**Product**
A hand-cranked fruit crusher with a flywheel. It turns apples and pears into mash for a cider press.

**Who needs it and why**
Households and small orchards that press their own fruit. Whole fruit gives little juice, and chopping it by hand is slow.

**Market**
- 4,000 a year, sold mostly in autumn.
- Middle price: cost matters, but the machine must last for years.

**Crushing**
- Takes whole fruit up to 80 mm across.
- Holds 7 litres of fruit without heaping.
- Leaves pieces no thicker than about 10 mm.
- 50 N on the handle gives at least 8 N m at the crushing parts, at about 60 turns a minute.
- A jam, with 150 N on the handle, breaks nothing.
- The user's other hand steadies the machine, pressing down with up to 150 N.

**Where it works**
- Lies across a straight-sided tub or stand with a 400 mm clear opening, with at least 40 mm beyond each edge for the user's own clamps.
- The fruit opening is at most 300 mm above the tub's edge, so that a crate can be tipped in.
- Stands by itself at a table's edge, also when opened for washing.
- Outdoors, wet, in acid juice; hosed down after use.

**Size and mass**
- Stores within 600 x 550 x 450 mm.
- At most 11 kg, for one person to lift.

**Safety and care**
- Opens for washing without tools.
- Any oiling points can be reached without taking it apart.
- 25 mm between the turning wheel or handle and any fixed part, so that fingers aren't trapped.
- No metal may rub off into the mash.
- Materials that touch fruit meet EC 1935/2004.

**Design reasoning**

**What the hand and the fruit ask for**

At 50 N, a torque of 8 N m needs a crank radius of at least 160 mm. I take 186 mm, which gives 50 × 0.186 = 9.3 N m. A jam at 150 N then puts 28 N m into the shaft, and that sizes the drive. A 120 mm crank would store more easily but gives only 6 N m, so it would need a reduction gear.

**Getting hold of an 80 mm apple**

Two rollers turning toward each other pull fruit down and drop the mash straight into the tub. Plain rollers would have to grip by friction. At a coefficient of 0.4 and a 5 mm gap, an 80 mm apple needs rollers of about 480 mm radius. So I use small rollers, 54 mm across, with steel hooks that reach 41.7 mm from the axis. The hooks tear off chunks, and the ribbed rollers squeeze them.

The shafts are 56 mm apart. Ribs are 3 mm high, and each faces a flute on the other roller, so the gap is 56 − 27 − 24 = 5 mm. Each hook runs through an 8.5 mm groove in the opposite roller.

**One stack, used twice**

Each shaft carries one short end drum, four blades and four grooved segments. The end drum shifts the row by half a step. The same stack turned end for end therefore puts every blade opposite a groove, and no left and right versions are needed.

All of these pieces slide on 11/16 inch stainless hexagon bar. The hexagon carries the torque without keys and lets each blade be set 60° on from the last. The second shaft stands a quarter turn from the first. That is 4½ of the 18 rib pitches and 3½ of the 14 gear teeth, so identical pieces mesh on both axes.

The segments are aluminium 6063-T6, sawn from one extrusion, grooved and anodised. The section is solid, with no pockets for juice. Blades are stamped from 3.04 mm stainless 420, hardened and ground.

**Gears and bearings**

Two equal gears of module 4 have a pitch diameter of 56 mm, which is the shaft spacing. A jam puts 28 / 0.028 = 1,000 N on a tooth, or about 57 MPa over the 16 mm face. They are pressed and sintered in stainless steel, and sit in front of the hopper's throat, under a cover.

A moulded acetal block at each end holds both shafts, so the spacing doesn't depend on assembly. The bores are 16 and 12 mm with 0.25 mm of play, and each has an oil hole on top.

HDPE spacers pass through the sheet walls, with 2 mm of air round them.

**Where the wheel goes**

The wheel is 408 mm across and the shaft runs only 51 mm above the undersides of the feet. A shaft high enough for the wheel to clear the table would lift the hopper by about 150 mm and put it beyond the 300 mm limit. So the wheel hangs outside the tub, with 67 mm between its rim and the front rail for the tub's wall.

The price is overhang. The middle of the grip is 150 mm in front of the front bearing, so 150 N bends the 15.75 mm journal with 22.5 N m. With the wheel's weight and the torque, that makes about 90 MPa. The 11.05 mm square under the hub sees about 180 MPa (53 in bending, 100 in shear), close to the 205 MPa yield of annealed 304.

The wheel is cast iron, for inertia in a simple shape. Pockets behind the rim and spokes save about 1.1 kg, which helps the machine to stand at a table's edge.

**Frame and clamping**

Two rails of 1 inch square steel tube, 504 mm long, leave 52 mm beyond each edge of a 400 mm opening. Two flat cross members are welded between them, and the frame is powder coated. Sleeves inside the tube keep the bearing screws from crushing it.

At 150 N down on the grip the tipping moment about the front rail is 22.5 N m. With the lids on, the machine's own weight holds about 4.3 N m by estimate, so clamps must hold the rear rail down with (22.5 − 4.3) / 0.189 = 96 N. Pulled up with 150 N, the grip lifts the front rail instead, so both rails are clamped.

**A hopper that lifts off**

Four walls of 0.91 mm stainless sheet flare at 30° from a 164 x 124 mm throat to a mouth of about 350 x 310 mm. They are laser cut, bent and TIG welded, which needs no press tools at this volume. Open slots drop over the shafts. Slotted combs close most of the 27 mm between each roller and the end wall, where chunks would fall through uncrushed.

Wing nuts would free the hopper without tools too, but they can be lost in the mash. Instead, four stamped discs turn on off-centre screws and swing over the hopper's foot flanges. They stay on the frame.

A beech bar across the mouth takes the steadying hand. At 150 N in the middle it sees 75 × 157.5 / 1,512 = 8 MPa.

Two lids of the same sheet as the walls lie on the rim, one on each side of the bar. Their skirts go over the side walls, and lips inside the mouth stop them at the bar and the end wall. They lift off for filling.

**Bought parts**

The revolving handle with its M10 spindle, tube plugs, rubber feet, sleeves, screws, nuts and washers are all stock sizes.

**Order of assembly**

1. Weld and coat the frame; fit feet, plugs and the four lock plates.
2. Stack both shafts, mesh them, slide a bearing block on each end and screw the blocks to the rails.
3. Weld the hopper and the braces under its ears, screw on the bar, drop the hopper over the rollers and turn the plates shut.
4. Push the wheel on its square, fit the end screw, then the handle.
5. Oil the bearings and lay on the lids. Turn the rollers with one pushed forward and the other back, and check that nothing rubs.

**Check against the brief**

- **Volume and price:** the processes suit 4,000 a year; not costed.
- **Fruit and mash:** the grip on 80 mm fruit is to be tested. The largest ball that passes untouched is about 9.5 mm by estimate, through a comb's slot, so the 10 mm limit is also to be tested.
- **Hopper:** met, 9.4 litres above the throat.
- **Torque:** 9.3 N m before friction; to be tested under load at 60 turns a minute.
- **Jam at 150 N:** to be tested. The shaft's square has little in hand, and the acetal block is estimated at 42 to 54 MPa against a yield of 65. The 28 N m leaves out the blow from the wheel's momentum when the rollers stop dead. That must be worked out first, and the shaft made thicker or of stronger bar if the square would yield, and the blocks thickened if they would.
- **Steadying hand:** to be tested. Each end of the bar sits on a sheet ear. With 75 N at the screw, a free ear sees 75 × 7 / 3.6 = 146 MPa. A hand near one end would take it past yield, so two braces are welded under each ear and reach 25 mm down the wall. With 150 N at one screw the pair sees 150 × 7 / 42 = 25 MPa. How far the thin wall gives under them is to be tested.
- **Tub and clamps:** met, 52 mm beyond each edge.
- **Height of the opening:** met, 231 mm above the tub's edge, or 238 mm over the bar.
- **Standing at a table's edge:** an estimated 1.4 N m to spare with the hopper off; to be tested. But 1.4 / 0.15 = 9 N down on the grip tips it off the table, so the manual puts it at a table's corner, where the user's own clamp reaches the rear rail.
- **Storage:** met, 510 x 478 x 408 mm.
- **Mass:** 10.1 kg as drawn, which leaves 0.9 kg for a tray under the gears and a device that holds the wheel; to be weighed with both.
- **Opening and oiling:** met. Each plate frees the hopper after 130° by hand, and all four oil holes lie outside the throat.
- **Finger gap:** met as drawn, but not shown for a wheel that wobbles. The wheel's rim clears the bar by 28.1 mm as drawn, and by 25.9 mm with the shaft's end play, the hopper's 1 mm of play and the bearing block's 0.6 mm on its screws taken up. Wobble has the last 0.9 mm, so the wheel's drawing must limit its run-out. A bar 3 mm longer at each end would leave only 22.9 mm.
- **No metal in the mash:** missed. Hooks clear the groove sides by 2.7 mm as drawn and 1.5 mm with the end play taken up. With both bearing blocks at the outer limit of their screw holes only 0.3 mm is left, and a tilted blade can use that. The last assembly check must catch it. The gears also run above the tub with nothing under them, so metal worn off their teeth can drop in. A pull-out tray under them must catch it, which the model doesn't have yet. The juice that leaks in has to be measured first: the teeth reach 32 mm below the shaft, so a tray that clears a table has 51 − 32 = 19 mm at most. What carries the tray, and how it comes out between the front rail and the rollers, has to be worked out too.
- **Food contact:** migration tests to be done. The oil must be food-grade too, as the bearings stand over the tub.
- **Wet, acid juice and years of use:** not shown. Hose water can get into the rails at the screw holes, and they need drain holes, which they don't have yet. Corrosion of the coated, anodised and sintered pieces, and wear of the bearings, are to be tested.

A hand can also reach the hooks through the open mouth, which is why there is a lid on each side of the bar. Nothing locks the lids, and with the hopper off the hooks are bare, so this hazard stays open. A device must hold the wheel whenever a lid or the hopper is off, and a warning etched on each lid must say to keep it shut while the wheel turns. Neither is in the model yet.

design.py (build123d, millimetres) builds the pieces and their assembly, and ends with product, the parts list, where each made piece names the folder of its shop programs. Its other words: bodies: what moves as one, the first standing still; joins: how the copies of a body hold; joints: a tree, each at 0 in the pose drawn; after: joints that move first; holds_by: the pair that keeps a setting, or hand, or load; stops: copies that meet at the end of a range; couples: gears, screws, belts and cables; order: each copy with the way it comes from, and how far; show: about six seconds of the product at work; stands: false if it is held, hung or bolted down; mounted: what a wall, door or bench holds; comes_out: pulls right out; carries: the load of its use; yearly: how many are made in a year; spec: the ratings, loads, sizes and flows of such a product.

FILE: design.py
"""Hand-cranked 7 litre fruit crusher: two hooked rollers under a stainless hopper, turned by a flywheel."""
from math import acos, atan2, cos, degrees, hypot, radians, sin, tan

from build123d import *


# Frame
TUBE, TUBE_WALL, TUBE_R = 25.4, 1.5, 2.5  # 1 inch square tube
RAIL_LEN, RAIL_GAP = 504, 164
CROSS_W, CROSS_T, CROSS_GAP, CROSS_DROP = 31.75, 4.76, 163, 2
FOOT_X, FOOT_H, FOOT_TOP_D, FOOT_D = 138, 12, 24, 20
FOOT_WEB, FOOT_RECESS, FOOT_HOLE, FOOT_PILOT = 6, 11, 5, 3.8  # for a 4.8 tapping screw
PLUG_CAP, PLUG_LEN, PLUG_FIN, PLUG_PITCH = 3, 16, 1, 4  # finned shank for 1 inch square tube
M6, M6_CLEAR, M10 = 6, 6.6, 10
WASHER_T, WAVE_T = 1.6, 0.5  # wave and spring washers are drawn flat
CRUSH_D, CRUSH_LEN, CRUSH_HOLE = 10, 24, 10.4  # sleeves keep the block screws from crushing the tube
RAIL_Y = (RAIL_GAP + TUBE) / 2

# Bearings and shafts
CENTRES, AXIS_H, DRIVEN_BORE = 56, 14, 12
DRIVE_BORE = 16
BLOCK_LEN, BLOCK_W, BLOCK_BASE, BLOCK_SCREW, BOSS_D, OIL_D = 120, 21, 8, 52, 23, 4
BLOCK_WALL, BLOCK_RIB, BORE_WALL = 3, 2.4, 2  # cored underside
BEARING_PLAY, END_PLAY, CHAMFER = 0.25, 0.6, 0.6
HEX = 17.462  # 11/16 inch hexagon bar keys rollers and gears
SQUARE, SQUARE_LEN, SQUARE_LEAD, END_TAP = 11.05, 21.5, 2.8, 12  # 7/16 inch drive square and M6 hole under the hub
BORES = [(-CENTRES / 2, DRIVE_BORE), (CENTRES / 2, DRIVEN_BORE)]
DRIVE_JOURNAL, DRIVEN_JOURNAL, HEX_BORE = DRIVE_BORE - BEARING_PLAY, DRIVEN_BORE - BEARING_PLAY, HEX + 0.2
HEX_END, SHAFT_END = RAIL_Y - BLOCK_W / 2 - END_PLAY, RAIL_Y + BLOCK_W / 2 + 1

# Rollers and gears
SEGMENTS, SEGMENT_LEN, DRUM_D = 4, 24, 54
RIBS, RIB_W, RIB_H = 18, 4.5, 3  # the shafts stand a quarter turn apart, so each rib faces a flute
GROOVE_W, GROOVE_D, SLEEVE_D = 8.5, 25, 25  # the other roller's hooks sweep through the grooves, clear at either end of the end play
BLADE_T, HOOK_R, HOOK_RAKE, HOOK_BACK, HOOK_STAGGER = 3.04, 43, 10, 75, 60
BEVEL, BEVEL_LAND = 35, 0.4
MODULE, TEETH, PRESSURE, BACKLASH, GEAR_W, GEAR_HUB = 4, 14, 20, 0.6, 16, 32
DRAFT, PUNCH_DRAFT = 0.6, 6
STEP, END_DRUM_LEN = SEGMENT_LEN + BLADE_T, (SEGMENT_LEN - BLADE_T) / 2
STACK = END_DRUM_LEN + SEGMENTS * STEP
BLADE_AT = [END_DRUM_LEN - STACK / 2 + i * STEP for i in range(SEGMENTS)]

# Hopper
SHEET, BEND_R, HEM = 0.91, 0.91, 6
HEM_R = BEND_R  # an open hem, as the brake bends no tighter than one thickness
THROAT_X, THROAT_Y, THROAT_H, FLARE, SLOPE = 164, 124, 45, 30, 186
FLANGE_LEN, FLANGE_W, SLOT_W = 92, 8, SLEEVE_D + 4
SKIRT, SKIRT_PLAY, COVER_SKIRT_W = 4, 1, 152  # skirts drop into the frame and locate the hopper
COMB_T, COMB_TOP, COMB_LEG, COMB_ANGLE, COMB_LEN, COMB_ROOT, COMB_SLOT = 1.9, 43, 13, 60, 25, 7, 9.5
KNEE = BEND_R + SHEET
SKIRT_W, COVER_Y = CROSS_GAP - 2 * SKIRT_PLAY, RAIL_GAP / 2 - SKIRT_PLAY
ROLLER_Y = COVER_Y - SHEET - THROAT_Y / 2
SPACER_LEN = HEX_END - STACK / 2 - ROLLER_Y
GEAR_LEN = 2 * HEX_END - STACK - 3 * SPACER_LEN
GEAR_AT = HEX_END - SPACER_LEN - GEAR_LEN / 2
COVER_DEPTH = COVER_Y + ROLLER_Y - THROAT_Y / 2 - SHEET
SPREAD = KNEE * (1 - cos(radians(FLARE))) + SLOPE * sin(radians(FLARE))
RIM_R = HEM_R + SHEET
RIM_Y = THROAT_Y / 2 + SPREAD + RIM_R * cos(radians(FLARE))
RIM_TOP = THROAT_H + (KNEE - RIM_R) * sin(radians(FLARE)) + SLOPE * cos(radians(FLARE)) + RIM_R

# Hand bar; heights from the top of the rim
BAR_LEN, BAR_W, BAR_TOP, BAR_UNDER, BAR_EDGE = 330, 28, 7, 11, 1  # the length keeps fingers' room to the wheel
BELLY_END, RAMP_END, BAR_NECK = 118, 144, 2  # the ramp ends in a flat as wide as the cutter
NOTCH_W, EAR_W, EAR_LEN = BAR_W + 0.5, 26, 11  # each end lies in a notch of the rim, on an ear bent out of the wall
BAR_SCREW_Y, EAR_HOLE, BAR_PILOT, BAR_PILOT_DEPTH = 157.5, 4, 2.5, 13  # for a 3.5 screw from below
EAR_AT = (RIM_TOP - BAR_UNDER - THROAT_H - KNEE) / cos(radians(FLARE))
EAR_Y = THROAT_Y / 2 + KNEE + EAR_AT * sin(radians(FLARE))
BRACE_LEN, BRACE_REACH, BRACE_EDGE, BRACE_AT = 25, 10, 2, 9  # two under each ear, one on each side of the screw

# Lids, one on each side of the bar
LID_LIP, LID_PLAY = 10, 1
LID_IN, LID_OUT = BAR_W / 2 + LID_PLAY, THROAT_X / 2 + SPREAD - LID_LIP * tan(radians(FLARE)) - LID_PLAY
LID_X, LID_Y, LID_AT = (LID_OUT - LID_IN) / 2 - KNEE, RIM_Y + RIM_R + LID_PLAY - BEND_R, (LID_IN + LID_OUT) / 2
LID_LIP_W = 2 * (LID_OUT - LID_PLAY) - THROAT_X + THROAT_Y

# Lock plates
LOCK_X, LOCK_PITCH, LOCK_T, LOCK_D, LOCK_HOLE = 107, 45, 1.52, 36, 6.4
LOCK_OFF, LOCK_FOLD, LOCK_TAB = (6.5, 4.5), 7, 6
LOCK_RAMP, LOCK_RISE = 2, 0.6  # lead-in under the rim
SHIM_T, WAVE_GAP = 0.7, 0.6  # the shim is thinner than the flange, so the wave washer presses the plate on the flange
LOCK_CHORD = 2 * (LOCK_D ** 2 / 4 - LOCK_FOLD ** 2) ** 0.5
LOCK_SHUT = degrees(acos((LOCK_X - THROAT_X / 2 - 1.1 * SHEET - LOCK_D / 2) / hypot(*LOCK_OFF)))
LOCK_TURN, LOCK_OPEN = LOCK_SHUT - degrees(atan2(LOCK_OFF[1], LOCK_OFF[0])), 130
TAB_CORNER = Vector(LOCK_OFF[0] + LOCK_CHORD / 2, LOCK_OFF[1] + LOCK_FOLD + 2 * LOCK_T)
LOCK_SWING = 360 - LOCK_TURN - degrees(atan2(TAB_CORNER.Y, TAB_CORNER.X) + acos((LOCK_X - THROAT_X / 2 - SHEET) / TAB_CORNER.length))
LOCKS = [(-1, 1, 0), (1, 1, 0), (-1, -1, 40), (1, -1, 0)]  # side, hand, degrees eased

# Flywheel and grip
WHEEL_Y, WHEEL_D, RIM_W, WHEEL_T, WHEEL_EDGE, WHEEL_DRAFT = 180, 408, 33, 10, 3, 3
SPOKES, SPOKE_W, SPOKE_BOW = 3, 29, 17
WHEEL_RIB, WHEEL_PAD, SPOKE_HOLLOW = 5, 7, (0.2, 0.85)  # rim and spokes are hollow behind, so that the wheel's weight doesn't tip the frame
HUB_D, HUB_FRONT, HUB_BACK, HUB_STOCK = 36, 10, 13, 2  # from the wheel's middle
HUB_SQUARE, HUB_WASHER_T = 11.112, 3  # 7/16 inch square broach
CRANK_R = 186
GRIP_LEN, GRIP_D, GRIP_NECK, GRIP_TAPER, GRIP_CROWN = 100, 28, 21, 58, 3
GRIP_HEX, GRIP_HEX_H, GRIP_COLLAR, GRIP_COLLAR_T, GRIP_HEAD = 17, 8, 22, 1.5, 14
GRIP_RECESS, GRIP_PLAY = 8, 0.3
SHOULDER, GRIP_AT = WHEEL_Y - HUB_BACK, GRIP_HEX_H + GRIP_COLLAR_T + GRIP_PLAY

# Heights: the wheel hangs beside the tub or stand that carries the frame
AXIS_Z = WHEEL_D / 2
RAIL_TOP = AXIS_Z - AXIS_H
SEAT_Z, RAIL_UNDER = RAIL_TOP - CROSS_DROP, RAIL_TOP - TUBE

BOTTOM = (Align.CENTER, Align.CENTER, Align.MIN)
TOP = (Align.CENTER, Align.CENTER, Align.MAX)
WALL_PLANE = Plane((0, 0, 0), (-1, 0, 0), (0, 1, 0))


def polar(r, angle):
    return r * cos(radians(angle)), r * sin(radians(angle))


def mirrored(half):
    """A symmetric outline from its right half."""
    return [*half, *((-x, y) for x, y in reversed(half))]


def flange(plane, face, t=SHEET):
    """Adds a flat of sheet on the plane."""
    extrude(plane * face, t, dir=plane.z_dir)


def fold(plane, at, width, angle, r=BEND_R, t=SHEET):
    """Adds a bend that starts at y = at on the plane, and returns the plane of the flat beyond it."""
    line = plane.location * Pos(0, at, r + t)
    revolve(line * Pos(0, 0, -r - t / 2) * Rot(90, 0, 0) * Face.make_rect(width, t), Axis(line.position, plane.x_dir), angle)
    return Plane(line * Rot(angle, 0, 0) * Pos(0, 0, -r - t))


def outline(points):
    return Face(Wire.make_polygon(points))


def hex_bore(mode=Mode.SUBTRACT):
    return RegularPolygon(HEX_BORE / 2, 6, major_radius=False, mode=mode)


def make_rail():
    with BuildPart() as rail:
        with BuildSketch(Plane.YZ):
            RectangleRounded(TUBE, TUBE, TUBE_R)
            offset(amount=-TUBE_WALL, mode=Mode.SUBTRACT)
        extrude(amount=RAIL_LEN / 2, both=True)
        with GridLocations(BLOCK_SCREW, 0, 3, 1):
            Hole(M6_CLEAR / 2)
            Cylinder(CRUSH_HOLE / 2, TUBE, align=TOP, mode=Mode.SUBTRACT)
        with GridLocations(2 * FOOT_X, 0, 2, 1):
            Cylinder(FOOT_PILOT / 2, TUBE, align=TOP, mode=Mode.SUBTRACT)
    return rail.part


CROSS_HOLES = [(LOCK_X - CROSS_GAP / 2, ROLLER_Y + s * LOCK_PITCH / 2) for s in (-1, 1)]


def make_cross_member():
    with BuildPart() as bar:
        Box(CROSS_W, RAIL_GAP, CROSS_T, align=(Align.MIN, Align.CENTER, Align.CENTER))
        with Locations(*CROSS_HOLES):
            Hole(M6 / 2)
    return bar.part


def make_end_plug():
    bore = TUBE - 2 * TUBE_WALL
    with BuildPart() as plug:
        with BuildSketch():
            RectangleRounded(TUBE, TUBE, TUBE_R)
        extrude(amount=-PLUG_CAP, taper=3)
        fillet(plug.faces().sort_by(Axis.Z)[0].edges(), 1.2)
        with BuildSketch():
            RectangleRounded(bore - 3, bore - 3, 1)
        extrude(amount=PLUG_LEN)
        with BuildSketch(*(Plane.XY.offset(z) for z in range(PLUG_PITCH, PLUG_LEN, PLUG_PITCH))):
            RectangleRounded(bore, bore, TUBE_R - TUBE_WALL)
        extrude(amount=PLUG_FIN)
        with Locations((0, 0, PLUG_LEN)):
            Box(bore - 6, bore - 6, PLUG_LEN, align=TOP, mode=Mode.SUBTRACT)
    return plug.part


def make_foot():
    with BuildPart() as foot:
        Cone(FOOT_D / 2, FOOT_TOP_D / 2, FOOT_H, align=BOTTOM)
        fillet(foot.edges().sort_by(Axis.Z)[0], 2)
        with Locations(-Plane.XY):
            CounterBoreHole(FOOT_HOLE / 2, FOOT_RECESS / 2, FOOT_H - FOOT_WEB)
    return foot.part


def make_bearing_block():
    r = BOSS_D / 2
    with BuildPart() as block:
        with BuildSketch(Plane.XZ) as side:
            Trapezoid(BLOCK_LEN, BLOCK_BASE, 88, align=(Align.CENTER, Align.MIN))
            with BuildLine(mode=Mode.PRIVATE) as boss:
                arch = CenterArc((0, AXIS_H), r, 3, 174)
                Polyline(arch @ 1, (-r - 0.7, 1), (r + 0.7, 1), arch @ 0)
            with GridLocations(CENTRES, 0, 2, 1):
                add(Face(boss.wire()))
            fillet([v for v in side.vertices() if abs(v.Y - BLOCK_BASE) < 0.01], 1.5)
        extrude(amount=BLOCK_W / 2, both=True)
        with BuildPart(mode=Mode.SUBTRACT):
            with BuildSketch():
                RectangleRounded(2 * BLOCK_SCREW + M6_CLEAR, BLOCK_W - 2 * BLOCK_WALL, 1)
            extrude(amount=BLOCK_BASE - BLOCK_WALL, taper=1)
            for x, bore in BORES:
                with BuildSketch(), Locations((x, 0)):
                    RectangleRounded(BOSS_D - 3.5, BLOCK_W - 2 * BLOCK_WALL, 1)
                extrude(amount=AXIS_H - bore / 3, taper=1)
            with GridLocations(BLOCK_SCREW, 0, 3, 1):
                Cone(M6 - 0.1, M6 + 0.1, BLOCK_BASE, align=BOTTOM, mode=Mode.SUBTRACT)
            with BuildSketch(Plane.XZ):
                for x, bore in BORES:
                    with Locations((x, AXIS_H)):
                        Trapezoid(BLOCK_RIB, AXIS_H, 91, align=(Align.CENTER, Align.MAX))
                        Circle(bore / 2 + BORE_WALL)
            extrude(amount=BLOCK_W, both=True, mode=Mode.SUBTRACT)
            with BuildSketch(Plane.YZ):
                Trapezoid(BLOCK_RIB, AXIS_H, 91, align=(Align.CENTER, Align.MIN))
            extrude(amount=BLOCK_SCREW, both=True, mode=Mode.SUBTRACT)
        with GridLocations(BLOCK_SCREW, 0, 3, 1):
            Hole(M6_CLEAR / 2)
        for x, bore in BORES:
            with Locations((x, 0, AXIS_H)):
                Cylinder(bore / 2, BLOCK_W, rotation=(90, 0, 0), mode=Mode.SUBTRACT)
                Cylinder(OIL_D / 2, r, align=BOTTOM, mode=Mode.SUBTRACT)
    return block.part


def shaft(journal, front, lead):
    """Hexagon bar with a journal turned on each end."""
    def end(tip, edge):
        return [(HEX / 2 + 1.5, HEX_END - 1.5), (HEX / 2, HEX_END), (journal / 2, HEX_END), (journal / 2, tip - edge), (journal / 2 - edge, tip), (0, tip)]

    with BuildPart() as bar:
        with BuildSketch(Plane.XZ):
            Polygon(*((r, -z) for r, z in reversed(end(SHAFT_END, CHAMFER))), *end(front, lead), align=None)
        revolve(axis=Axis.Z)
        with BuildSketch():
            RegularPolygon(HEX / 2, 6, major_radius=False)
        extrude(amount=front, both=True, mode=Mode.INTERSECT)
    return bar.part


def make_driven_shaft():
    return shaft(DRIVEN_JOURNAL, SHAFT_END, CHAMFER)


def make_drive_shaft():
    with BuildPart() as drive:
        add(shaft(DRIVE_JOURNAL, SHOULDER + SQUARE_LEN, SQUARE_LEAD))
        with Locations((0, 0, SHOULDER)), PolarLocations(SQUARE / 2 + 2, 4):
            Box(4, DRIVE_JOURNAL, SQUARE_LEN, align=BOTTOM, mode=Mode.SUBTRACT)
        with Locations((0, 0, SHOULDER + SQUARE_LEN)):
            Hole(M6 / 2, END_TAP)
    return drive.part


def fluted_section():
    root = DRUM_D / 2 - RIB_H
    with BuildSketch() as flutes:
        Circle(root)
        with PolarLocations(root - 1, RIBS):
            Trapezoid(RIB_W, RIB_H + 1, 78, rotation=-90, align=(Align.CENTER, Align.MIN))
        fillet(flutes.vertices(), 0.8)
        hex_bore()
    return flutes.face()


def make_end_drum():
    with BuildPart() as drum:
        extrude(fluted_section(), END_DRUM_LEN, dir=(0, 0, 1))
    return drum.part


def make_roller_segment():
    with BuildPart() as segment:
        extrude(fluted_section(), SEGMENT_LEN, dir=(0, 0, 1))
        with BuildSketch(Plane.XY.offset(SEGMENT_LEN / 2)):
            Circle(DRUM_D)
            Circle(GROOVE_D / 2, mode=Mode.SUBTRACT)
        extrude(amount=GROOVE_W / 2, both=True, mode=Mode.SUBTRACT)
    return segment.part


def make_spacer():
    with BuildPart() as spacer:
        with BuildSketch():
            Circle(SLEEVE_D / 2)
        extrude(amount=SPACER_LEN, taper=1)
        with BuildSketch(Plane.XY.offset(SPACER_LEN / 2)):
            hex_bore(Mode.ADD)
        extrude(amount=SPACER_LEN / 2, both=True, taper=-DRAFT, mode=Mode.SUBTRACT)
    return spacer.part


HOOK_TIP, HOOK_ROOT = Vector(HOOK_R, 0), Vector(polar(DRUM_D / 2, -HOOK_RAKE))
CUTTING_EDGE = (HOOK_TIP, HOOK_TIP + (HOOK_ROOT - HOOK_TIP) * 0.85)


def blade_blank():
    with BuildSketch() as blank:
        Circle(DRUM_D / 2)
        with BuildLine(mode=Mode.PRIVATE) as hook:
            heel = polar(DRUM_D / 2, -HOOK_BACK)
            Polyline(heel, (0, 0), HOOK_ROOT, HOOK_TIP)
            RadiusArc(HOOK_TIP, heel, HOOK_R)
        with PolarLocations(0, 2):
            add(Face(hook.wire()))
        fillet(blank.vertices().filter_by(lambda v: abs(v.X) > DRUM_D / 3 and (abs(v.Y) > 1 or abs(v.X) > HOOK_R - 1)), 1.6)
        hex_bore()
    return blank.face()


def make_blade():
    tip, root = CUTTING_EDGE
    run = BLADE_T / tan(radians(BEVEL))
    with BuildPart() as blade:
        extrude(blade_blank(), BLADE_T, dir=(0, 0, 1))
        with BuildSketch(Plane(tip, Vector(0, 0, 1).cross(root - tip), root - tip)):
            Polygon((0, BEVEL_LAND), (run, BEVEL_LAND + BLADE_T), (0, BEVEL_LAND + BLADE_T), align=None)
        wedge = extrude(amount=(root - tip).length, mode=Mode.PRIVATE)
        with PolarLocations(0, 2):
            add(wedge, mode=Mode.SUBTRACT)
    return blade.part


def gear_section():
    pitch = MODULE * TEETH / 2
    base, root, tip = pitch * cos(radians(PRESSURE)), pitch - 1.25 * MODULE, pitch + MODULE

    def half_tooth(r):
        involute = [tan(a) - a for a in (radians(PRESSURE), acos(base / r))]
        return 90 / TEETH + degrees(involute[0] - involute[1] - BACKLASH / 4 / pitch)

    with BuildSketch() as teeth:
        Circle(root)
        with BuildLine(mode=Mode.PRIVATE) as tooth:
            flank = ThreePointArc(*(polar(r, half_tooth(r)) for r in (base, (pitch + tip) / 2 - 1, tip)))
            Line(polar(root - 1, half_tooth(base)), flank @ 0)
            mirror(about=Plane.XZ)
            for r, angle in ((root - 1, half_tooth(base)), (tip, half_tooth(tip))):
                Line(polar(r, angle), polar(r, -angle))
        with PolarLocations(0, TEETH):
            add(Face(tooth.wire()))
        fillet(teeth.vertices().filter_by(lambda v: hypot(v.X, v.Y) < root + 0.1), 1.2)
    return teeth.face()


def make_gear():
    with BuildPart() as gear:
        extrude(gear_section(), GEAR_W / 2, both=True)
        with BuildSketch():
            Circle(GEAR_HUB / 2)
        extrude(amount=GEAR_LEN / 2, both=True, taper=PUNCH_DRAFT)
        fillet(gear.edges().filter_by(lambda e: e.is_closed and abs(e.center().Z) < GEAR_W / 2 + 0.1), 1)
        with BuildSketch():
            hex_bore(Mode.ADD)
        extrude(amount=GEAR_LEN, both=True, mode=Mode.SUBTRACT)
    return gear.part


def slotted(half, height):
    """An upright plate with two slots that straddle the shafts."""
    with BuildSketch() as plate:
        Polygon(mirrored(half), align=None)
        with Locations((0, AXIS_Z - SEAT_Z - height / 2)), GridLocations(CENTRES, 0, 2, 1):
            SlotCenterToCenter(height, SLOT_W, rotation=90, mode=Mode.SUBTRACT)
    return plate.face()


def side_throat():
    return slotted([(SKIRT_W / 2 - 1, -SKIRT), (SKIRT_W / 2, 1 - SKIRT), (SKIRT_W / 2, KNEE), (THROAT_X / 2, KNEE), (THROAT_X / 2, THROAT_H)], THROAT_H)


def end_throat():
    return outline(mirrored([(THROAT_Y / 2, KNEE), (THROAT_Y / 2, THROAT_H)]))


def slope_flat(width):
    return outline(mirrored([(width / 2, 0), (width / 2 + SPREAD, SLOPE)]))


def tapered_flat(width, length, clip):
    return outline(mirrored([(width / 2, 0), (width / 2 - clip, length)]))


def hem_flat(width):
    return tapered_flat(width + 2 * SPREAD, HEM, HEM / 2)


def rim_notch():
    """The notch for the hand bar, from the root of the ear up, with a round-ended relief on each side of the ear."""
    relief = (NOTCH_W - EAR_W) / 2
    with BuildSketch() as notch:
        Rectangle(NOTCH_W, 3 * BAR_UNDER, align=(Align.CENTER, Align.MIN))
        with GridLocations(EAR_W + relief, 0, 2, 1):
            SlotCenterToCenter(SHEET, relief, rotation=90)
    return notch.face()


def ear_flat():
    with BuildSketch() as ear:
        Rectangle(EAR_W, EAR_LEN, align=(Align.CENTER, Align.MIN))
        fillet(ear.vertices().group_by(Axis.Y)[-1], 3)
        with Locations((0, BAR_SCREW_Y - EAR_Y)):
            Circle(EAR_HOLE / 2, mode=Mode.SUBTRACT)
    return ear.face()


def hopper_wall(throat, width):
    """Adds the throat, the flared wall and its hemmed rim, and returns the plane of the flared wall."""
    flange(WALL_PLANE, throat)
    slope = fold(WALL_PLANE, THROAT_H, width, FLARE)
    flange(slope, slope_flat(width))
    flange(fold(slope, SLOPE, width + 2 * SPREAD, 180, HEM_R), hem_flat(width))
    return slope


def make_side_wall():
    with BuildPart() as wall:
        slope = hopper_wall(side_throat(), THROAT_X)
        extrude(slope * Pos(0, EAR_AT) * rim_notch(), HEM, both=True, mode=Mode.SUBTRACT)
        flange(fold(slope, EAR_AT, EAR_W, 90 - FLARE), ear_flat())
    return wall.part


def make_end_wall():
    with BuildPart() as wall:
        hopper_wall(end_throat(), THROAT_Y)
        flange(fold(WALL_PLANE.rotated((0, 180, 0)), -KNEE, FLANGE_LEN, 90), tapered_flat(FLANGE_LEN, FLANGE_W, 0))
    return wall.part


WING_LEN, WING_LOW = COVER_DEPTH - KNEE, THROAT_H + BEND_R * tan(radians(FLARE / 2)) - 0.1
COVER_H, COVER_FLAT = WING_LOW + WING_LEN / tan(radians(FLARE)), THROAT_X - 2 * KNEE

def cover_front():
    return slotted([(COVER_SKIRT_W / 2 - 1, -SKIRT), (COVER_SKIRT_W / 2, 1 - SKIRT), (COVER_SKIRT_W / 2, 0), (COVER_FLAT / 2, 0), (COVER_FLAT / 2, COVER_H)], THROAT_H)


def cover_wing():
    low = -COVER_H / 2
    return outline([(low, 0), (-low, 0), (low + WING_LOW, WING_LEN), (low, WING_LEN)])


def make_gear_cover():
    with BuildPart() as cover:
        flange(fold(Plane((0, 0, COVER_H / 2), (0, 0, 1), (0, 1, 0)), COVER_FLAT / 2, COVER_H, 90), cover_wing())
        mirror(about=Plane.YZ)
        flange(WALL_PLANE, cover_front())
    return cover.part


COMB_W = THROAT_Y - 2


def comb_fingers():
    with BuildSketch() as fingers:
        Rectangle(COMB_W, COMB_LEN, align=(Align.CENTER, Align.MIN))
        with Locations(*((-at - BLADE_T / 2, COMB_LEN) for at in BLADE_AT)):
            SlotOverall(2 * (COMB_LEN - COMB_ROOT), COMB_SLOT, rotation=90, mode=Mode.SUBTRACT)
    return fingers.face()


def make_comb():
    with BuildPart() as comb:
        flange(Plane.XY, tapered_flat(COMB_W, COMB_LEG, 0), COMB_T)
        flange(fold(Plane.XY, COMB_LEG, COMB_W, COMB_ANGLE, COMB_T, COMB_T), comb_fingers(), COMB_T)
    return comb.part

def make_hand_bar():
    with BuildPart() as bar:
        with BuildSketch(Plane.XZ):
            Polygon(mirrored([(BELLY_END, -BAR_UNDER), (RAMP_END, -BAR_NECK), (EAR_Y, -BAR_NECK), (EAR_Y, -BAR_UNDER), (BAR_LEN / 2, -BAR_UNDER), (BAR_LEN / 2, BAR_TOP)]), align=None)
        extrude(amount=BAR_W / 2, both=True)
        chamfer(bar.edges().filter_by(Axis.X).group_by(Axis.Z)[-1], BAR_EDGE)
        with Locations(-Plane.XY.offset(-BAR_UNDER)), GridLocations(2 * BAR_SCREW_Y, 0, 2, 1):
            Hole(BAR_PILOT / 2, BAR_PILOT_DEPTH)
    return bar.part


def make_ear_brace():
    """A gusset drawn about the centre of the ear's bend, with x outward and y up."""
    bend = Vector(polar(BEND_R, 180 - FLARE))
    toe = bend + Vector(polar(BRACE_LEN, 270 - FLARE))
    with BuildPart() as brace:
        flange(Plane.XY, outline([toe, toe + Vector(polar(BRACE_EDGE, -FLARE)), (BRACE_REACH, BEND_R - BRACE_EDGE), (BRACE_REACH, BEND_R), (0, BEND_R), bend]))
    return brace.part


def make_lid():
    """A flat with skirts outside the side walls' rims and lips inside the mouth."""
    with BuildPart() as lid:
        flange(Plane((0, 0, SHEET), (1, 0, 0), (0, 0, -1)), Face.make_rect(2 * LID_X, 2 * LID_Y))
        for s in (-1, 1):
            for x_dir, at, width in (((s, 0, 0), LID_Y, 2 * LID_X), ((0, s, 0), LID_X, LID_LIP_W)):
                flange(fold(Plane((0, 0, SHEET), x_dir, (0, 0, -1)), at, width, 90), tapered_flat(width, LID_LIP, 0))
    return lid.part


def lock_disc():
    """The flat of a lock plate about its centre, with the fold toward +y."""
    with BuildSketch() as disc:
        Circle(LOCK_D / 2)
        split(bisect_by=Plane.XZ.offset(-LOCK_FOLD))
    return disc.face()


def lock_tab():
    with BuildSketch() as tab:
        with BuildLine():
            arc = ThreePointArc((LOCK_CHORD / 2, 0), (0, LOCK_TAB), (-LOCK_CHORD / 2, 0))
            Line(arc @ 1, arc @ 0)
        make_face()
    return tab.face()


def lock_plate(hand):
    centre = Plane((hand * LOCK_OFF[0], -LOCK_OFF[1], 0), (-1, 0, 0), (0, 0, 1))
    with BuildPart() as plate:
        flange(centre, lock_disc(), LOCK_T)
        with BuildSketch(Plane(centre.origin, (1, 0, 0), (0, -1, 0))):
            Polygon((LOCK_D / 2 - LOCK_RAMP, 0), (LOCK_D / 2 + LOCK_RAMP, 0), (LOCK_D / 2 + LOCK_RAMP, 2 * LOCK_RISE), align=None)
        revolve(axis=Axis(centre.origin, (0, 0, 1)), mode=Mode.SUBTRACT)
        flange(fold(centre, LOCK_FOLD, LOCK_CHORD, 90, LOCK_T, LOCK_T), lock_tab(), LOCK_T)
        Hole(LOCK_HOLE / 2)
    return plate.part


def make_right_lock_plate():
    return lock_plate(1)


def make_left_lock_plate():
    return lock_plate(-1)


def wheel_casting():
    inner = WHEEL_D / 2 - RIM_W
    with BuildPart() as wheel:
        with BuildSketch() as web:
            Circle(WHEEL_D / 2)
            Circle(inner, mode=Mode.SUBTRACT)
            with BuildLine(mode=Mode.PRIVATE) as middle:
                SagittaArc((0, 0), (inner + 8, 0), -SPOKE_BOW)
            with PolarLocations(0, SPOKES):
                SlotArc(middle.edge(), SPOKE_W)
            fillet(web.vertices().filter_by(lambda v: inner - 1 < hypot(v.X, v.Y) < inner + 1 and abs(v.Y) > 0.01), 3)
            fillet(web.vertices().filter_by(lambda v: hypot(v.X, v.Y) < HUB_D), 40)
        extrude(amount=WHEEL_T / 2, taper=WHEEL_DRAFT)
        fillet(wheel.faces().sort_by(Axis.Z)[-1].edges(), WHEEL_EDGE)
        mirror(about=Plane.XY)
        with BuildSketch(Plane.XY.offset(-WHEEL_T / 2)), PolarLocations(0, SPOKES):
            SlotArc(middle.edge().trim(*SPOKE_HOLLOW), SPOKE_W - 2 * WHEEL_RIB)
            SlotArc(Edge.make_circle(inner + RIM_W / 2, start_angle=WHEEL_PAD, end_angle=360 / SPOKES - WHEEL_PAD), RIM_W - 2 * WHEEL_RIB)
        extrude(amount=WHEEL_T / 2, taper=WHEEL_DRAFT, mode=Mode.SUBTRACT)
        fillet([edge for floor in wheel.faces().filter_by_position(Axis.Z, -0.01, 0.01).filter_by(Plane.XY) for edge in floor.edges()], WHEEL_EDGE)
        with BuildSketch(Plane.XZ) as hub:
            r, front, back = HUB_D / 2, HUB_FRONT + HUB_STOCK, HUB_BACK + HUB_STOCK
            Polygon((0, -back), (r - 1, -back), (r, 0), (r - 1, front), (0, front), align=None)
            fillet(hub.vertices().filter_by(lambda v: v.X > 1 and abs(v.Y) > 1), 4)
        revolve(axis=Axis.Z)
        fillet(wheel.edges().filter_by(GeomType.CIRCLE).filter_by(lambda e: e.radius < r and abs(abs(e.arc_center.Z) - WHEEL_T / 2) < 0.01 and hypot(e.arc_center.X, e.arc_center.Y) < 1), 2)
    return wheel.part


def make_flywheel():
    with BuildPart() as wheel:
        add(wheel_casting())
        split(bisect_by=Plane.XY.offset(HUB_FRONT), keep=Keep.BOTTOM)
        split(bisect_by=Plane.XY.offset(-HUB_BACK), keep=Keep.TOP)
        Box(HUB_SQUARE, HUB_SQUARE, 3 * HUB_BACK, mode=Mode.SUBTRACT)
        with Locations((CRANK_R, 0)):
            Hole(M10 / 2)
    return wheel.part


def make_grip():
    bore, recess = M10 / 2 + GRIP_PLAY, GRIP_HEAD / 2 + GRIP_PLAY
    with BuildPart() as grip:
        with BuildSketch(Plane.XZ) as half:
            Polygon((bore, 0), (GRIP_NECK / 2, 0), (GRIP_D / 2 - 0.4, GRIP_TAPER), (GRIP_D / 2, GRIP_LEN - GRIP_CROWN), (GRIP_D / 2 - 0.4, GRIP_LEN), (recess, GRIP_LEN),
                    (recess, GRIP_LEN - GRIP_RECESS), (bore, GRIP_LEN - GRIP_RECESS), align=None)
            fillet(half.vertices().filter_by(lambda v: abs(v.Y - GRIP_TAPER) < 1), 200)
            fillet(half.vertices().group_by(Axis.Y)[-1].sort_by(Axis.X)[-1], 2.5)
        revolve(axis=Axis.Z)
    return grip.part


def make_grip_spindle():
    """The fixed part of a revolving handle: an M10 stud behind a hexagon shoulder."""
    head = GRIP_AT + GRIP_LEN - GRIP_RECESS + GRIP_PLAY
    with BuildPart() as spindle:
        add(make_nut(M10, GRIP_HEX, GRIP_HEX_H))
        with Locations((0, 0, GRIP_HEX_H)):
            Cylinder(GRIP_COLLAR / 2, GRIP_COLLAR_T, align=BOTTOM)
        with Locations((0, 0, head)):
            add(make_screw(M10, head + WHEEL_T, GRIP_HEAD, GRIP_RECESS - GRIP_PLAY, "socket"))
    return spindle.part


def make_washer(bore, d, t):
    with BuildPart() as washer:
        Cylinder(d / 2, t, align=BOTTOM)
        Hole(bore / 2)
    return washer.part


def make_screw(d, length, head_d, head_h, kind):
    with BuildPart() as screw:
        if kind == "hex":
            with BuildSketch():
                RegularPolygon(head_d / 2, 6, major_radius=False)
            extrude(amount=head_h)
        else:
            Cylinder(head_d / 2, head_h, align=BOTTOM)
            fillet(screw.edges().sort_by(Axis.Z)[-1], 0.55 * head_h if kind == "pan" else 0.7)
            with BuildSketch(Plane.XY.offset(head_h)):
                if kind == "pan":
                    Rectangle(d, d / 5)
                    Rectangle(d / 5, d)
                else:
                    RegularPolygon(0.3 * d, 6, major_radius=False)
            extrude(amount=-head_h / 2, mode=Mode.SUBTRACT)
        Cylinder(d / 2, length, align=TOP)
    return screw.part


def make_nut(d, flats, height, collar=0):
    with BuildPart() as nut:
        with BuildSketch():
            RegularPolygon(flats / 2, 6, major_radius=False)
        extrude(amount=height)
        if collar:
            Cylinder(flats / 2 - 0.5, height + collar, align=BOTTOM)
        Hole(d / 2)
    return nut.part


if __name__ == "__main__":
    rail, cross, plug, foot, block = make_rail(), make_cross_member(), make_end_plug(), make_foot(), make_bearing_block()
    segment, end_drum, spacer, blade, gear = make_roller_segment(), make_end_drum(), make_spacer(), make_blade(), make_gear()
    side_wall, end_wall, comb = make_side_wall(), make_end_wall(), make_comb()
    right_lock, left_lock = make_right_lock_plate(), make_left_lock_plate()
    brace, lid = make_ear_brace(), make_lid()
    washer, lock_nut = make_washer(6.4, 12, WASHER_T), make_nut(M6, 10, 5.2, 1.8)
    block_screw, hex_screw = make_screw(M6, 45, 12, 4.6, "pan"), make_screw(M6, 16, 10, 4, "hex")
    foot_screw, bar_screw = make_screw(4.8, 16, 9.1, 4, "pan"), make_screw(3.5, 13, 6.6, 2.9, "pan")
    foot_washer, shim, wave = make_washer(5.3, 10, 1), make_washer(6.1, 12, SHIM_T), make_washer(6.4, 12, WAVE_T)
    sleeve, sleeve_z = make_washer(6.4, CRUSH_D, CRUSH_LEN), RAIL_TOP - TUBE_WALL - CRUSH_LEN

    down, forward, both = Rot(180, 0, 0), Rot(90, 0, 0), (-1, 1)
    feet = [Pos(x * FOOT_X, y * RAIL_Y, RAIL_UNDER - FOOT_H) for y in both for x in both]
    bolts = [Pos(x * BLOCK_SCREW, y * RAIL_Y, 0) for y in both for x in (-1, 0, 1)]
    pivots = [Pos(side * LOCK_X, ROLLER_Y + side * hand * LOCK_PITCH / 2, SEAT_Z) for side, hand, _ in LOCKS]
    locks = [at * Pos(0, 0, SHEET) * Rot(0, 0, 90 * (side + hand) - hand * (LOCK_TURN + eased)) for at, (side, hand, eased) in zip(pivots, LOCKS)]
    drive, driven = Pos(-CENTRES / 2, 0, AXIS_Z) * forward, Pos(CENTRES / 2, 0, AXIS_Z) * forward * Rot(0, 0, 90)
    rollers = [drive * Pos(0, 0, -ROLLER_Y) * down, driven * Pos(0, 0, -ROLLER_Y)]
    wheel = drive * Pos(0, 0, WHEEL_Y)
    crank = wheel * Pos(CRANK_R, 0, WHEEL_T / 2)
    hopper = Pos(0, ROLLER_Y, SEAT_Z)

    assembly = Compound(children=[
        *[Pos(0, y * RAIL_Y, RAIL_TOP - TUBE / 2) * rail for y in both],  # Rail
        *[Pos(x * CROSS_GAP / 2, 0, SEAT_Z - CROSS_T / 2) * Rot(0, 90 - 90 * x, 0) * cross for x in both],  # Cross member
        *[Pos(x * RAIL_LEN / 2, y * RAIL_Y, RAIL_TOP - TUBE / 2) * Rot(0, -90 * x, 0) * plug for y in both for x in both],  # End plug
        *[at * foot for at in feet],  # Foot
        *[at * Pos(0, 0, FOOT_H - FOOT_WEB) * down * foot_washer for at in feet],  # Foot washer
        *[at * Pos(0, 0, FOOT_H - FOOT_WEB - 1) * down * foot_screw for at in feet],  # Foot screw
        *[Pos(0, y * RAIL_Y, RAIL_TOP) * block for y in both],  # Bearing block
        *[at * Pos(0, 0, z) * washer for z in (RAIL_TOP + BLOCK_BASE, sleeve_z - WASHER_T) for at in bolts],  # Washer
        *[at * Pos(0, 0, sleeve_z) * sleeve for at in bolts],  # Crush sleeve
        *[at * Pos(0, 0, RAIL_TOP + BLOCK_BASE + WASHER_T) * block_screw for at in bolts],  # Block screw
        *[at * Pos(0, 0, sleeve_z - WASHER_T) * down * lock_nut for at in bolts],  # Locking nut
        drive * make_drive_shaft(),  # Drive shaft-1
        driven * make_driven_shaft(),  # Driven shaft-1
        *[at * Pos(0, 0, z + BLADE_T) * segment for at in rollers for z in BLADE_AT],  # Roller segment
        *[at * Pos(0, 0, -STACK / 2) * end_drum for at in rollers],  # End drum
        *[at * Pos(0, 0, z) * Rot(0, 0, i * HOOK_STAGGER) * blade for at in rollers for i, z in enumerate(BLADE_AT)],  # Blade
        *[at * Pos(0, 0, z) * spacer for at in (drive, driven) for z in (HEX_END - SPACER_LEN, STACK / 2 - ROLLER_Y, -HEX_END)],  # Spacer
        *[at * Pos(0, 0, GEAR_AT) * gear for at in (drive, driven)],  # Gear
        *[hopper * Rot(0, 0, turn) * Pos(0, THROAT_Y / 2, 0) * side_wall for turn in (180, 0)],  # Side wall
        *[hopper * Rot(0, 0, turn) * Pos(0, THROAT_X / 2, 0) * end_wall for turn in (90, -90)],  # End wall
        *[hopper * Rot(0, 0, turn) * Pos(0, THROAT_X / 2, COMB_TOP) * Rot(90, 0, 0) * Rot(0, 0, 180) * comb for turn in (90, -90)],  # Comb
        Pos(0, -COVER_Y, SEAT_Z) * make_gear_cover(),  # Gear cover-1
        hopper * Pos(0, 0, RIM_TOP) * Rot(0, 0, 90) * make_hand_bar(),  # Hand bar-1
        *[hopper * Pos(0, y * BAR_SCREW_Y, RIM_TOP - BAR_UNDER - SHEET) * down * bar_screw for y in both],  # Bar screw
        *[hopper * Rot(0, 0, turn) * Pos(x * BRACE_AT - SHEET / 2, EAR_Y, RIM_TOP - BAR_UNDER - KNEE) * Rot(0, 0, 90) * forward * brace for turn in (180, 0) for x in both],  # Ear brace
        *[hopper * Rot(0, 0, turn) * Pos(LID_AT, 0, RIM_TOP) * lid for turn in (180, 0)],  # Lid
        *[at * right_lock for at in locks[:2]],  # Right lock plate
        *[at * left_lock for at in locks[2:]],  # Left lock plate
        *[at * shim for at in pivots],  # Shim
        *[at * Pos(0, 0, SHEET + LOCK_T) * wave for at in pivots],  # Wave washer
        *[at * Pos(0, 0, SHEET + LOCK_T + WAVE_GAP) * hex_screw for at in pivots],  # Lock screw
        *[at * Pos(0, 0, -CROSS_T) * down * lock_nut for at in pivots],  # Locking nut
        wheel * make_flywheel(),  # Flywheel-1
        wheel * Pos(0, 0, HUB_FRONT) * make_washer(6.4, 17, HUB_WASHER_T),  # Hub washer-1
        wheel * Pos(0, 0, HUB_FRONT + HUB_WASHER_T) * make_washer(6.1, 11.8, WASHER_T),  # Spring lock washer-1
        wheel * Pos(0, 0, HUB_FRONT + HUB_WASHER_T + WASHER_T) * hex_screw,  # Hub screw-1
        crank * Pos(0, 0, GRIP_AT) * make_grip(),  # Grip-1
        crank * make_grip_spindle(),  # Grip spindle-1
    ])


def copies(name, last, first=1):
    return [f"{name}-{i}" for i in range(first, last + 1)]


def made(name, material, finish):
    return {name: {"folder": name.lower().replace(" ", "_"), "material": material, "finish": finish}}


def put(names, way, travel):
    return {"put": [names] if isinstance(names, str) else names, "from": way, "travel": travel}


def stack(n):
    """The pieces on the drive shaft (1) or the driven shaft (2), from the front back."""
    row = [f"End drum-{n}", *(f"{name}-{(n - 1) * SEGMENTS + i + 1}" for i in range(SEGMENTS) for name in ("Blade", "Roller segment"))]
    front, middle, rear = copies("Spacer", 3 * n, 3 * n - 2)
    return [front, f"Gear-{n}", middle, *(row if n == 1 else row[::-1]), rear]


UP, DOWN, LEFT, RIGHT, FRONT, BACK = [0, 0, 1], [0, 0, -1], [-1, 0, 0], [1, 0, 0], [0, -1, 0], [0, 1, 0]
GREEN, STEEL, HANDLE = "#3f8a45 paint", "stainless steel 304", "revolving handle 28 x 100 with M10 spindle"
LOCK_PLATES = copies("Right lock plate", 2) + copies("Left lock plate", 2)
LOCK_JOINTS = [f"lock {i + 1}" for i in range(len(LOCKS))]
LOCK_RANGES = [sorted((hand * eased, hand * (eased - LOCK_SWING))) for _, hand, eased in LOCKS]
UNLOCKED = {name: hand * (eased - LOCK_OPEN) for name, (_, hand, eased) in zip(LOCK_JOINTS, LOCKS)}
LIDS = ["left lid", "right lid"]

product = {
    "name": "Hand-cranked fruit crusher with flywheel",
    "yearly": 4000,
    "pieces": {
        **made("Rail", "mild steel S235", GREEN),
        **made("Cross member", "mild steel S235", GREEN),
        **made("Bearing block", "acetal (POM)", "black plastic"),
        **made("Drive shaft", STEEL, "stainless steel"),
        **made("Driven shaft", STEEL, "stainless steel"),
        **made("Roller segment", "aluminium 6063-T6", "aluminium"),
        **made("End drum", "aluminium 6063-T6", "aluminium"),
        **made("Spacer", "HDPE", "white plastic"),
        **made("Blade", "stainless steel 420", "stainless steel"),
        **made("Gear", "sintered stainless steel", "stainless steel"),
        **made("Side wall", STEEL, "stainless steel"),
        **made("End wall", STEEL, "stainless steel"),
        **made("Comb", STEEL, "stainless steel"),
        **made("Gear cover", STEEL, "stainless steel"),
        **made("Hand bar", "beech", "beech"),
        **made("Ear brace", STEEL, "stainless steel"),
        **made("Lid", STEEL, "stainless steel"),
        **made("Right lock plate", STEEL, "stainless steel"),
        **made("Left lock plate", STEEL, "stainless steel"),
        **made("Flywheel", "cast iron", GREEN),
        "End plug": {"bought": "finned plug for 1 inch square tube", "material": "LDPE", "finish": "black plastic"},
        "Foot": {"bought": "screw-on rubber foot 24 x 12", "material": "rubber EPDM", "finish": "black rubber"},
        "Grip": {"bought": HANDLE, "material": "bakelite", "finish": "black plastic"},
        "Grip spindle": {"bought": HANDLE, "material": "bolt steel 23MnB4", "finish": "zinc steel",
                         "threads": [{"male": True, "d": M10, "pitch": 1.5, "from": [0, 0, 0], "to": [0, 0, -WHEEL_T]}]},
        **{name: {"bought": size, "material": STEEL, "finish": "stainless steel"} for name, size in {
            "Foot washer": "ISO7089 M5", "Foot screw": "TAPPING 4.8x16", "Washer": "ISO7089 M6", "Block screw": "ISO7045 M6x45",
            "Crush sleeve": "spacer sleeve 6.4 x 10 x 24", "Locking nut": "ISO7040 M6", "Shim": "shim washer 6 x 12 x 0.7", "Wave washer": "DIN137 M6", "Lock screw": "ISO4017 M6x16",
            "Hub washer": "heavy washer DIN 7349 6.4 x 17 x 3", "Spring lock washer": "spring lock washer DIN 127 M6", "Hub screw": "ISO4017 M6x16",
            "Bar screw": "TAPPING 3.5x13"}.items()},
    },
    "bodies": {
        "frame": copies("Rail", 2),
        "drive roller": ["Drive shaft-1", *stack(1), "Flywheel-1", "Hub washer-1", "Spring lock washer-1", "Hub screw-1", "Grip spindle-1"],
        "driven roller": ["Driven shaft-1", *stack(2)],
        "grip": ["Grip-1"],
        "hopper": [*copies("Side wall", 2), *copies("End wall", 2), *copies("Comb", 2), "Gear cover-1", "Hand bar-1", *copies("Bar screw", 2), *copies("Ear brace", 4)],
        **{name: [piece] for name, piece in zip(LIDS, copies("Lid", 2))},
        **{name: [plate] for name, plate in zip(LOCK_JOINTS, LOCK_PLATES)},
    },
    "joins": [
        *([bar, rail, "weld"] for bar in copies("Cross member", 2) for rail in copies("Rail", 2)),  # MIG fillets
        *([f"End plug-{i + 1}", f"Rail-{i // 2 + 1}", "press"] for i in range(4)),
        *([side, end, "weld"] for side in copies("Side wall", 2) for end in copies("End wall", 2)),  # TIG corner seams
        ["Gear cover-1", "Side wall-1", "weld"],  # TIG stitches
        *([f"Ear brace-{i + 1}", f"Side wall-{i // 2 + 1}", "weld"] for i in range(4)),  # TIG fillets
        *([f"Comb-{i}", f"End wall-{i}", "weld"] for i in (1, 2)),  # spot welds
    ],

    "joints": [
        {"name": "crank", "type": "hinge", "on": "frame", "moves": "drive roller", "at": [-CENTRES / 2, 0, AXIS_Z], "axis": BACK, "holds_by": "hand"},
        {"name": "follower", "type": "hinge", "on": "frame", "moves": "driven roller", "at": [CENTRES / 2, 0, AXIS_Z], "axis": BACK},
        {"name": "grip", "type": "hinge", "on": "drive roller", "moves": "grip", "at": [CRANK_R - CENTRES / 2, -WHEEL_Y - GRIP_LEN / 2, AXIS_Z], "axis": BACK},
        *({"name": LOCK_JOINTS[i], "type": "hinge", "on": "frame", "moves": LOCK_JOINTS[i], "at": [side * LOCK_X, ROLLER_Y + side * hand * LOCK_PITCH / 2, SEAT_Z],
           "axis": UP, "range": LOCK_RANGES[i], "holds_by": [f"Wave washer-{i + 1}", LOCK_PLATES[i]]} for i, (side, hand, _) in enumerate(LOCKS)),
        {"name": "lift", "type": "slide", "on": "frame", "moves": "hopper", "at": [0, ROLLER_Y, SEAT_Z], "axis": UP, "range": [0, 80], "comes_out": True, "holds_by": "hand", "after": UNLOCKED},
        *({"name": name, "type": "slide", "on": "hopper", "moves": name, "at": [side * LID_AT, ROLLER_Y, SEAT_Z + RIM_TOP], "axis": UP, "range": [0, 40], "comes_out": True, "holds_by": "hand"}
          for name, side in zip(LIDS, (-1, 1))),
    ],
    "stops": [{"joint": LOCK_JOINTS[i], "at": end, "between": [LOCK_PLATES[i], f"End wall-{(side + 3) // 2}"]} for i, (side, _, _) in enumerate(LOCKS) for end in LOCK_RANGES[i]],
    "couples": [{"follows": "follower", "drive": "crank", "ratio": -1, "between": ["Gear-2", "Gear-1"]}],
    "order": [
        {"put": ["Rail-1"]}, put(copies("Cross member", 2), BACK, 20), put("Rail-2", BACK, 20),
        put(["End plug-1", "End plug-3"], LEFT, 20), put(["End plug-2", "End plug-4"], RIGHT, 20),
        *(put(copies(name, 4), DOWN, 30) for name in ("Foot", "Foot washer", "Foot screw")),
        {"group": "crushing unit", "steps": [
            {"put": ["Drive shaft-1"]}, *(put(copy, BACK, 200) for copy in stack(1)),
            {"group": "second roller", "steps": [{"put": ["Driven shaft-1"]}, *(put(copy, BACK, 200) for copy in stack(2))]},
            put("@second roller", RIGHT, 60), put("Bearing block-1", FRONT, 110), put("Bearing block-2", BACK, 30)]},
        put("@crushing unit", UP, 60),
        put(copies("Washer", 6), UP, 30), put(copies("Block screw", 6), UP, 60), put(copies("Crush sleeve", 6), DOWN, 35),
        put(copies("Washer", 12, 7), DOWN, 15), put(copies("Locking nut", 6), DOWN, 15),
        {"group": "hopper", "steps": [
            {"put": ["End wall-1"]}, put("Comb-1", RIGHT, 20), put("Side wall-1", FRONT, 20),
            {"group": "right end", "steps": [{"put": ["End wall-2"]}, put("Comb-2", LEFT, 20)]},
            put("@right end", RIGHT, 60), put("Side wall-2", BACK, 20), put("Gear cover-1", FRONT, 80), put(copies("Ear brace", 4), DOWN, 20), put("Hand bar-1", UP, 20), put(copies("Bar screw", 2), DOWN, 20)]},
        put("@hopper", UP, 80),
        # A maker fits the lock plates before the hopper and turns them shut afterwards
        put(copies("Shim", 4), UP, 10), put(LOCK_PLATES, UP, 10), put(copies("Wave washer", 4), UP, 10),
        *({"put": [f"Lock screw-{i + 1}"], "path": [[0, 0, 20], [100 * side, 0, 0]]} for i, (side, _, _) in enumerate(LOCKS)),
        put(copies("Locking nut", 10, 7), DOWN, 15),
        put("Flywheel-1", FRONT, 30), put("Hub washer-1", FRONT, 10), put("Spring lock washer-1", FRONT, 10), put("Hub screw-1", FRONT, 25),
        put(["Grip spindle-1", "Grip-1"], FRONT, 15),
        put(copies("Lid", 2), UP, 40),
    ],
    "show": [
        {"move": {"crank": 1080, "grip": -1080}, "seconds": 3.5, "steady": True},
        {"move": dict.fromkeys(LIDS, 40), "seconds": 0.6}, {"move": dict.fromkeys(LIDS, 0), "seconds": 0.6},
        {"move": UNLOCKED, "seconds": 0.7}, {"move": {"lift": 80}, "seconds": 0.8}, {"move": {"lift": 0}, "seconds": 0.8},
        {"move": dict.fromkeys(LOCK_JOINTS, 0), "seconds": 0.6},
    ],
    "stands": False,  # the wheel hangs below the feet; at a table's edge it rests on them by itself, with or without the hopper
    "mounted": copies("Rail", 2),  # for work the user clamps the rails across a tub or stand
    "carries": [{"on": ["Hand bar-1"], "newtons": 150}],
    "spec": {
        "size": [RAIL_LEN + 2 * PLUG_CAP, None, WHEEL_D],
        "grams": 10100,
        "rpm": 60,
        "use": "wet, outdoor, food",
        "work": [{"drive": "crank", "by": "hand", "out": "follower", "travel": 360, "newtons": 8000}],
        "loads": [{"joint": "crank", "newton_metres": 28}, {"on": "Grip-1", "newtons": 150, "way": DOWN}],
    },
}
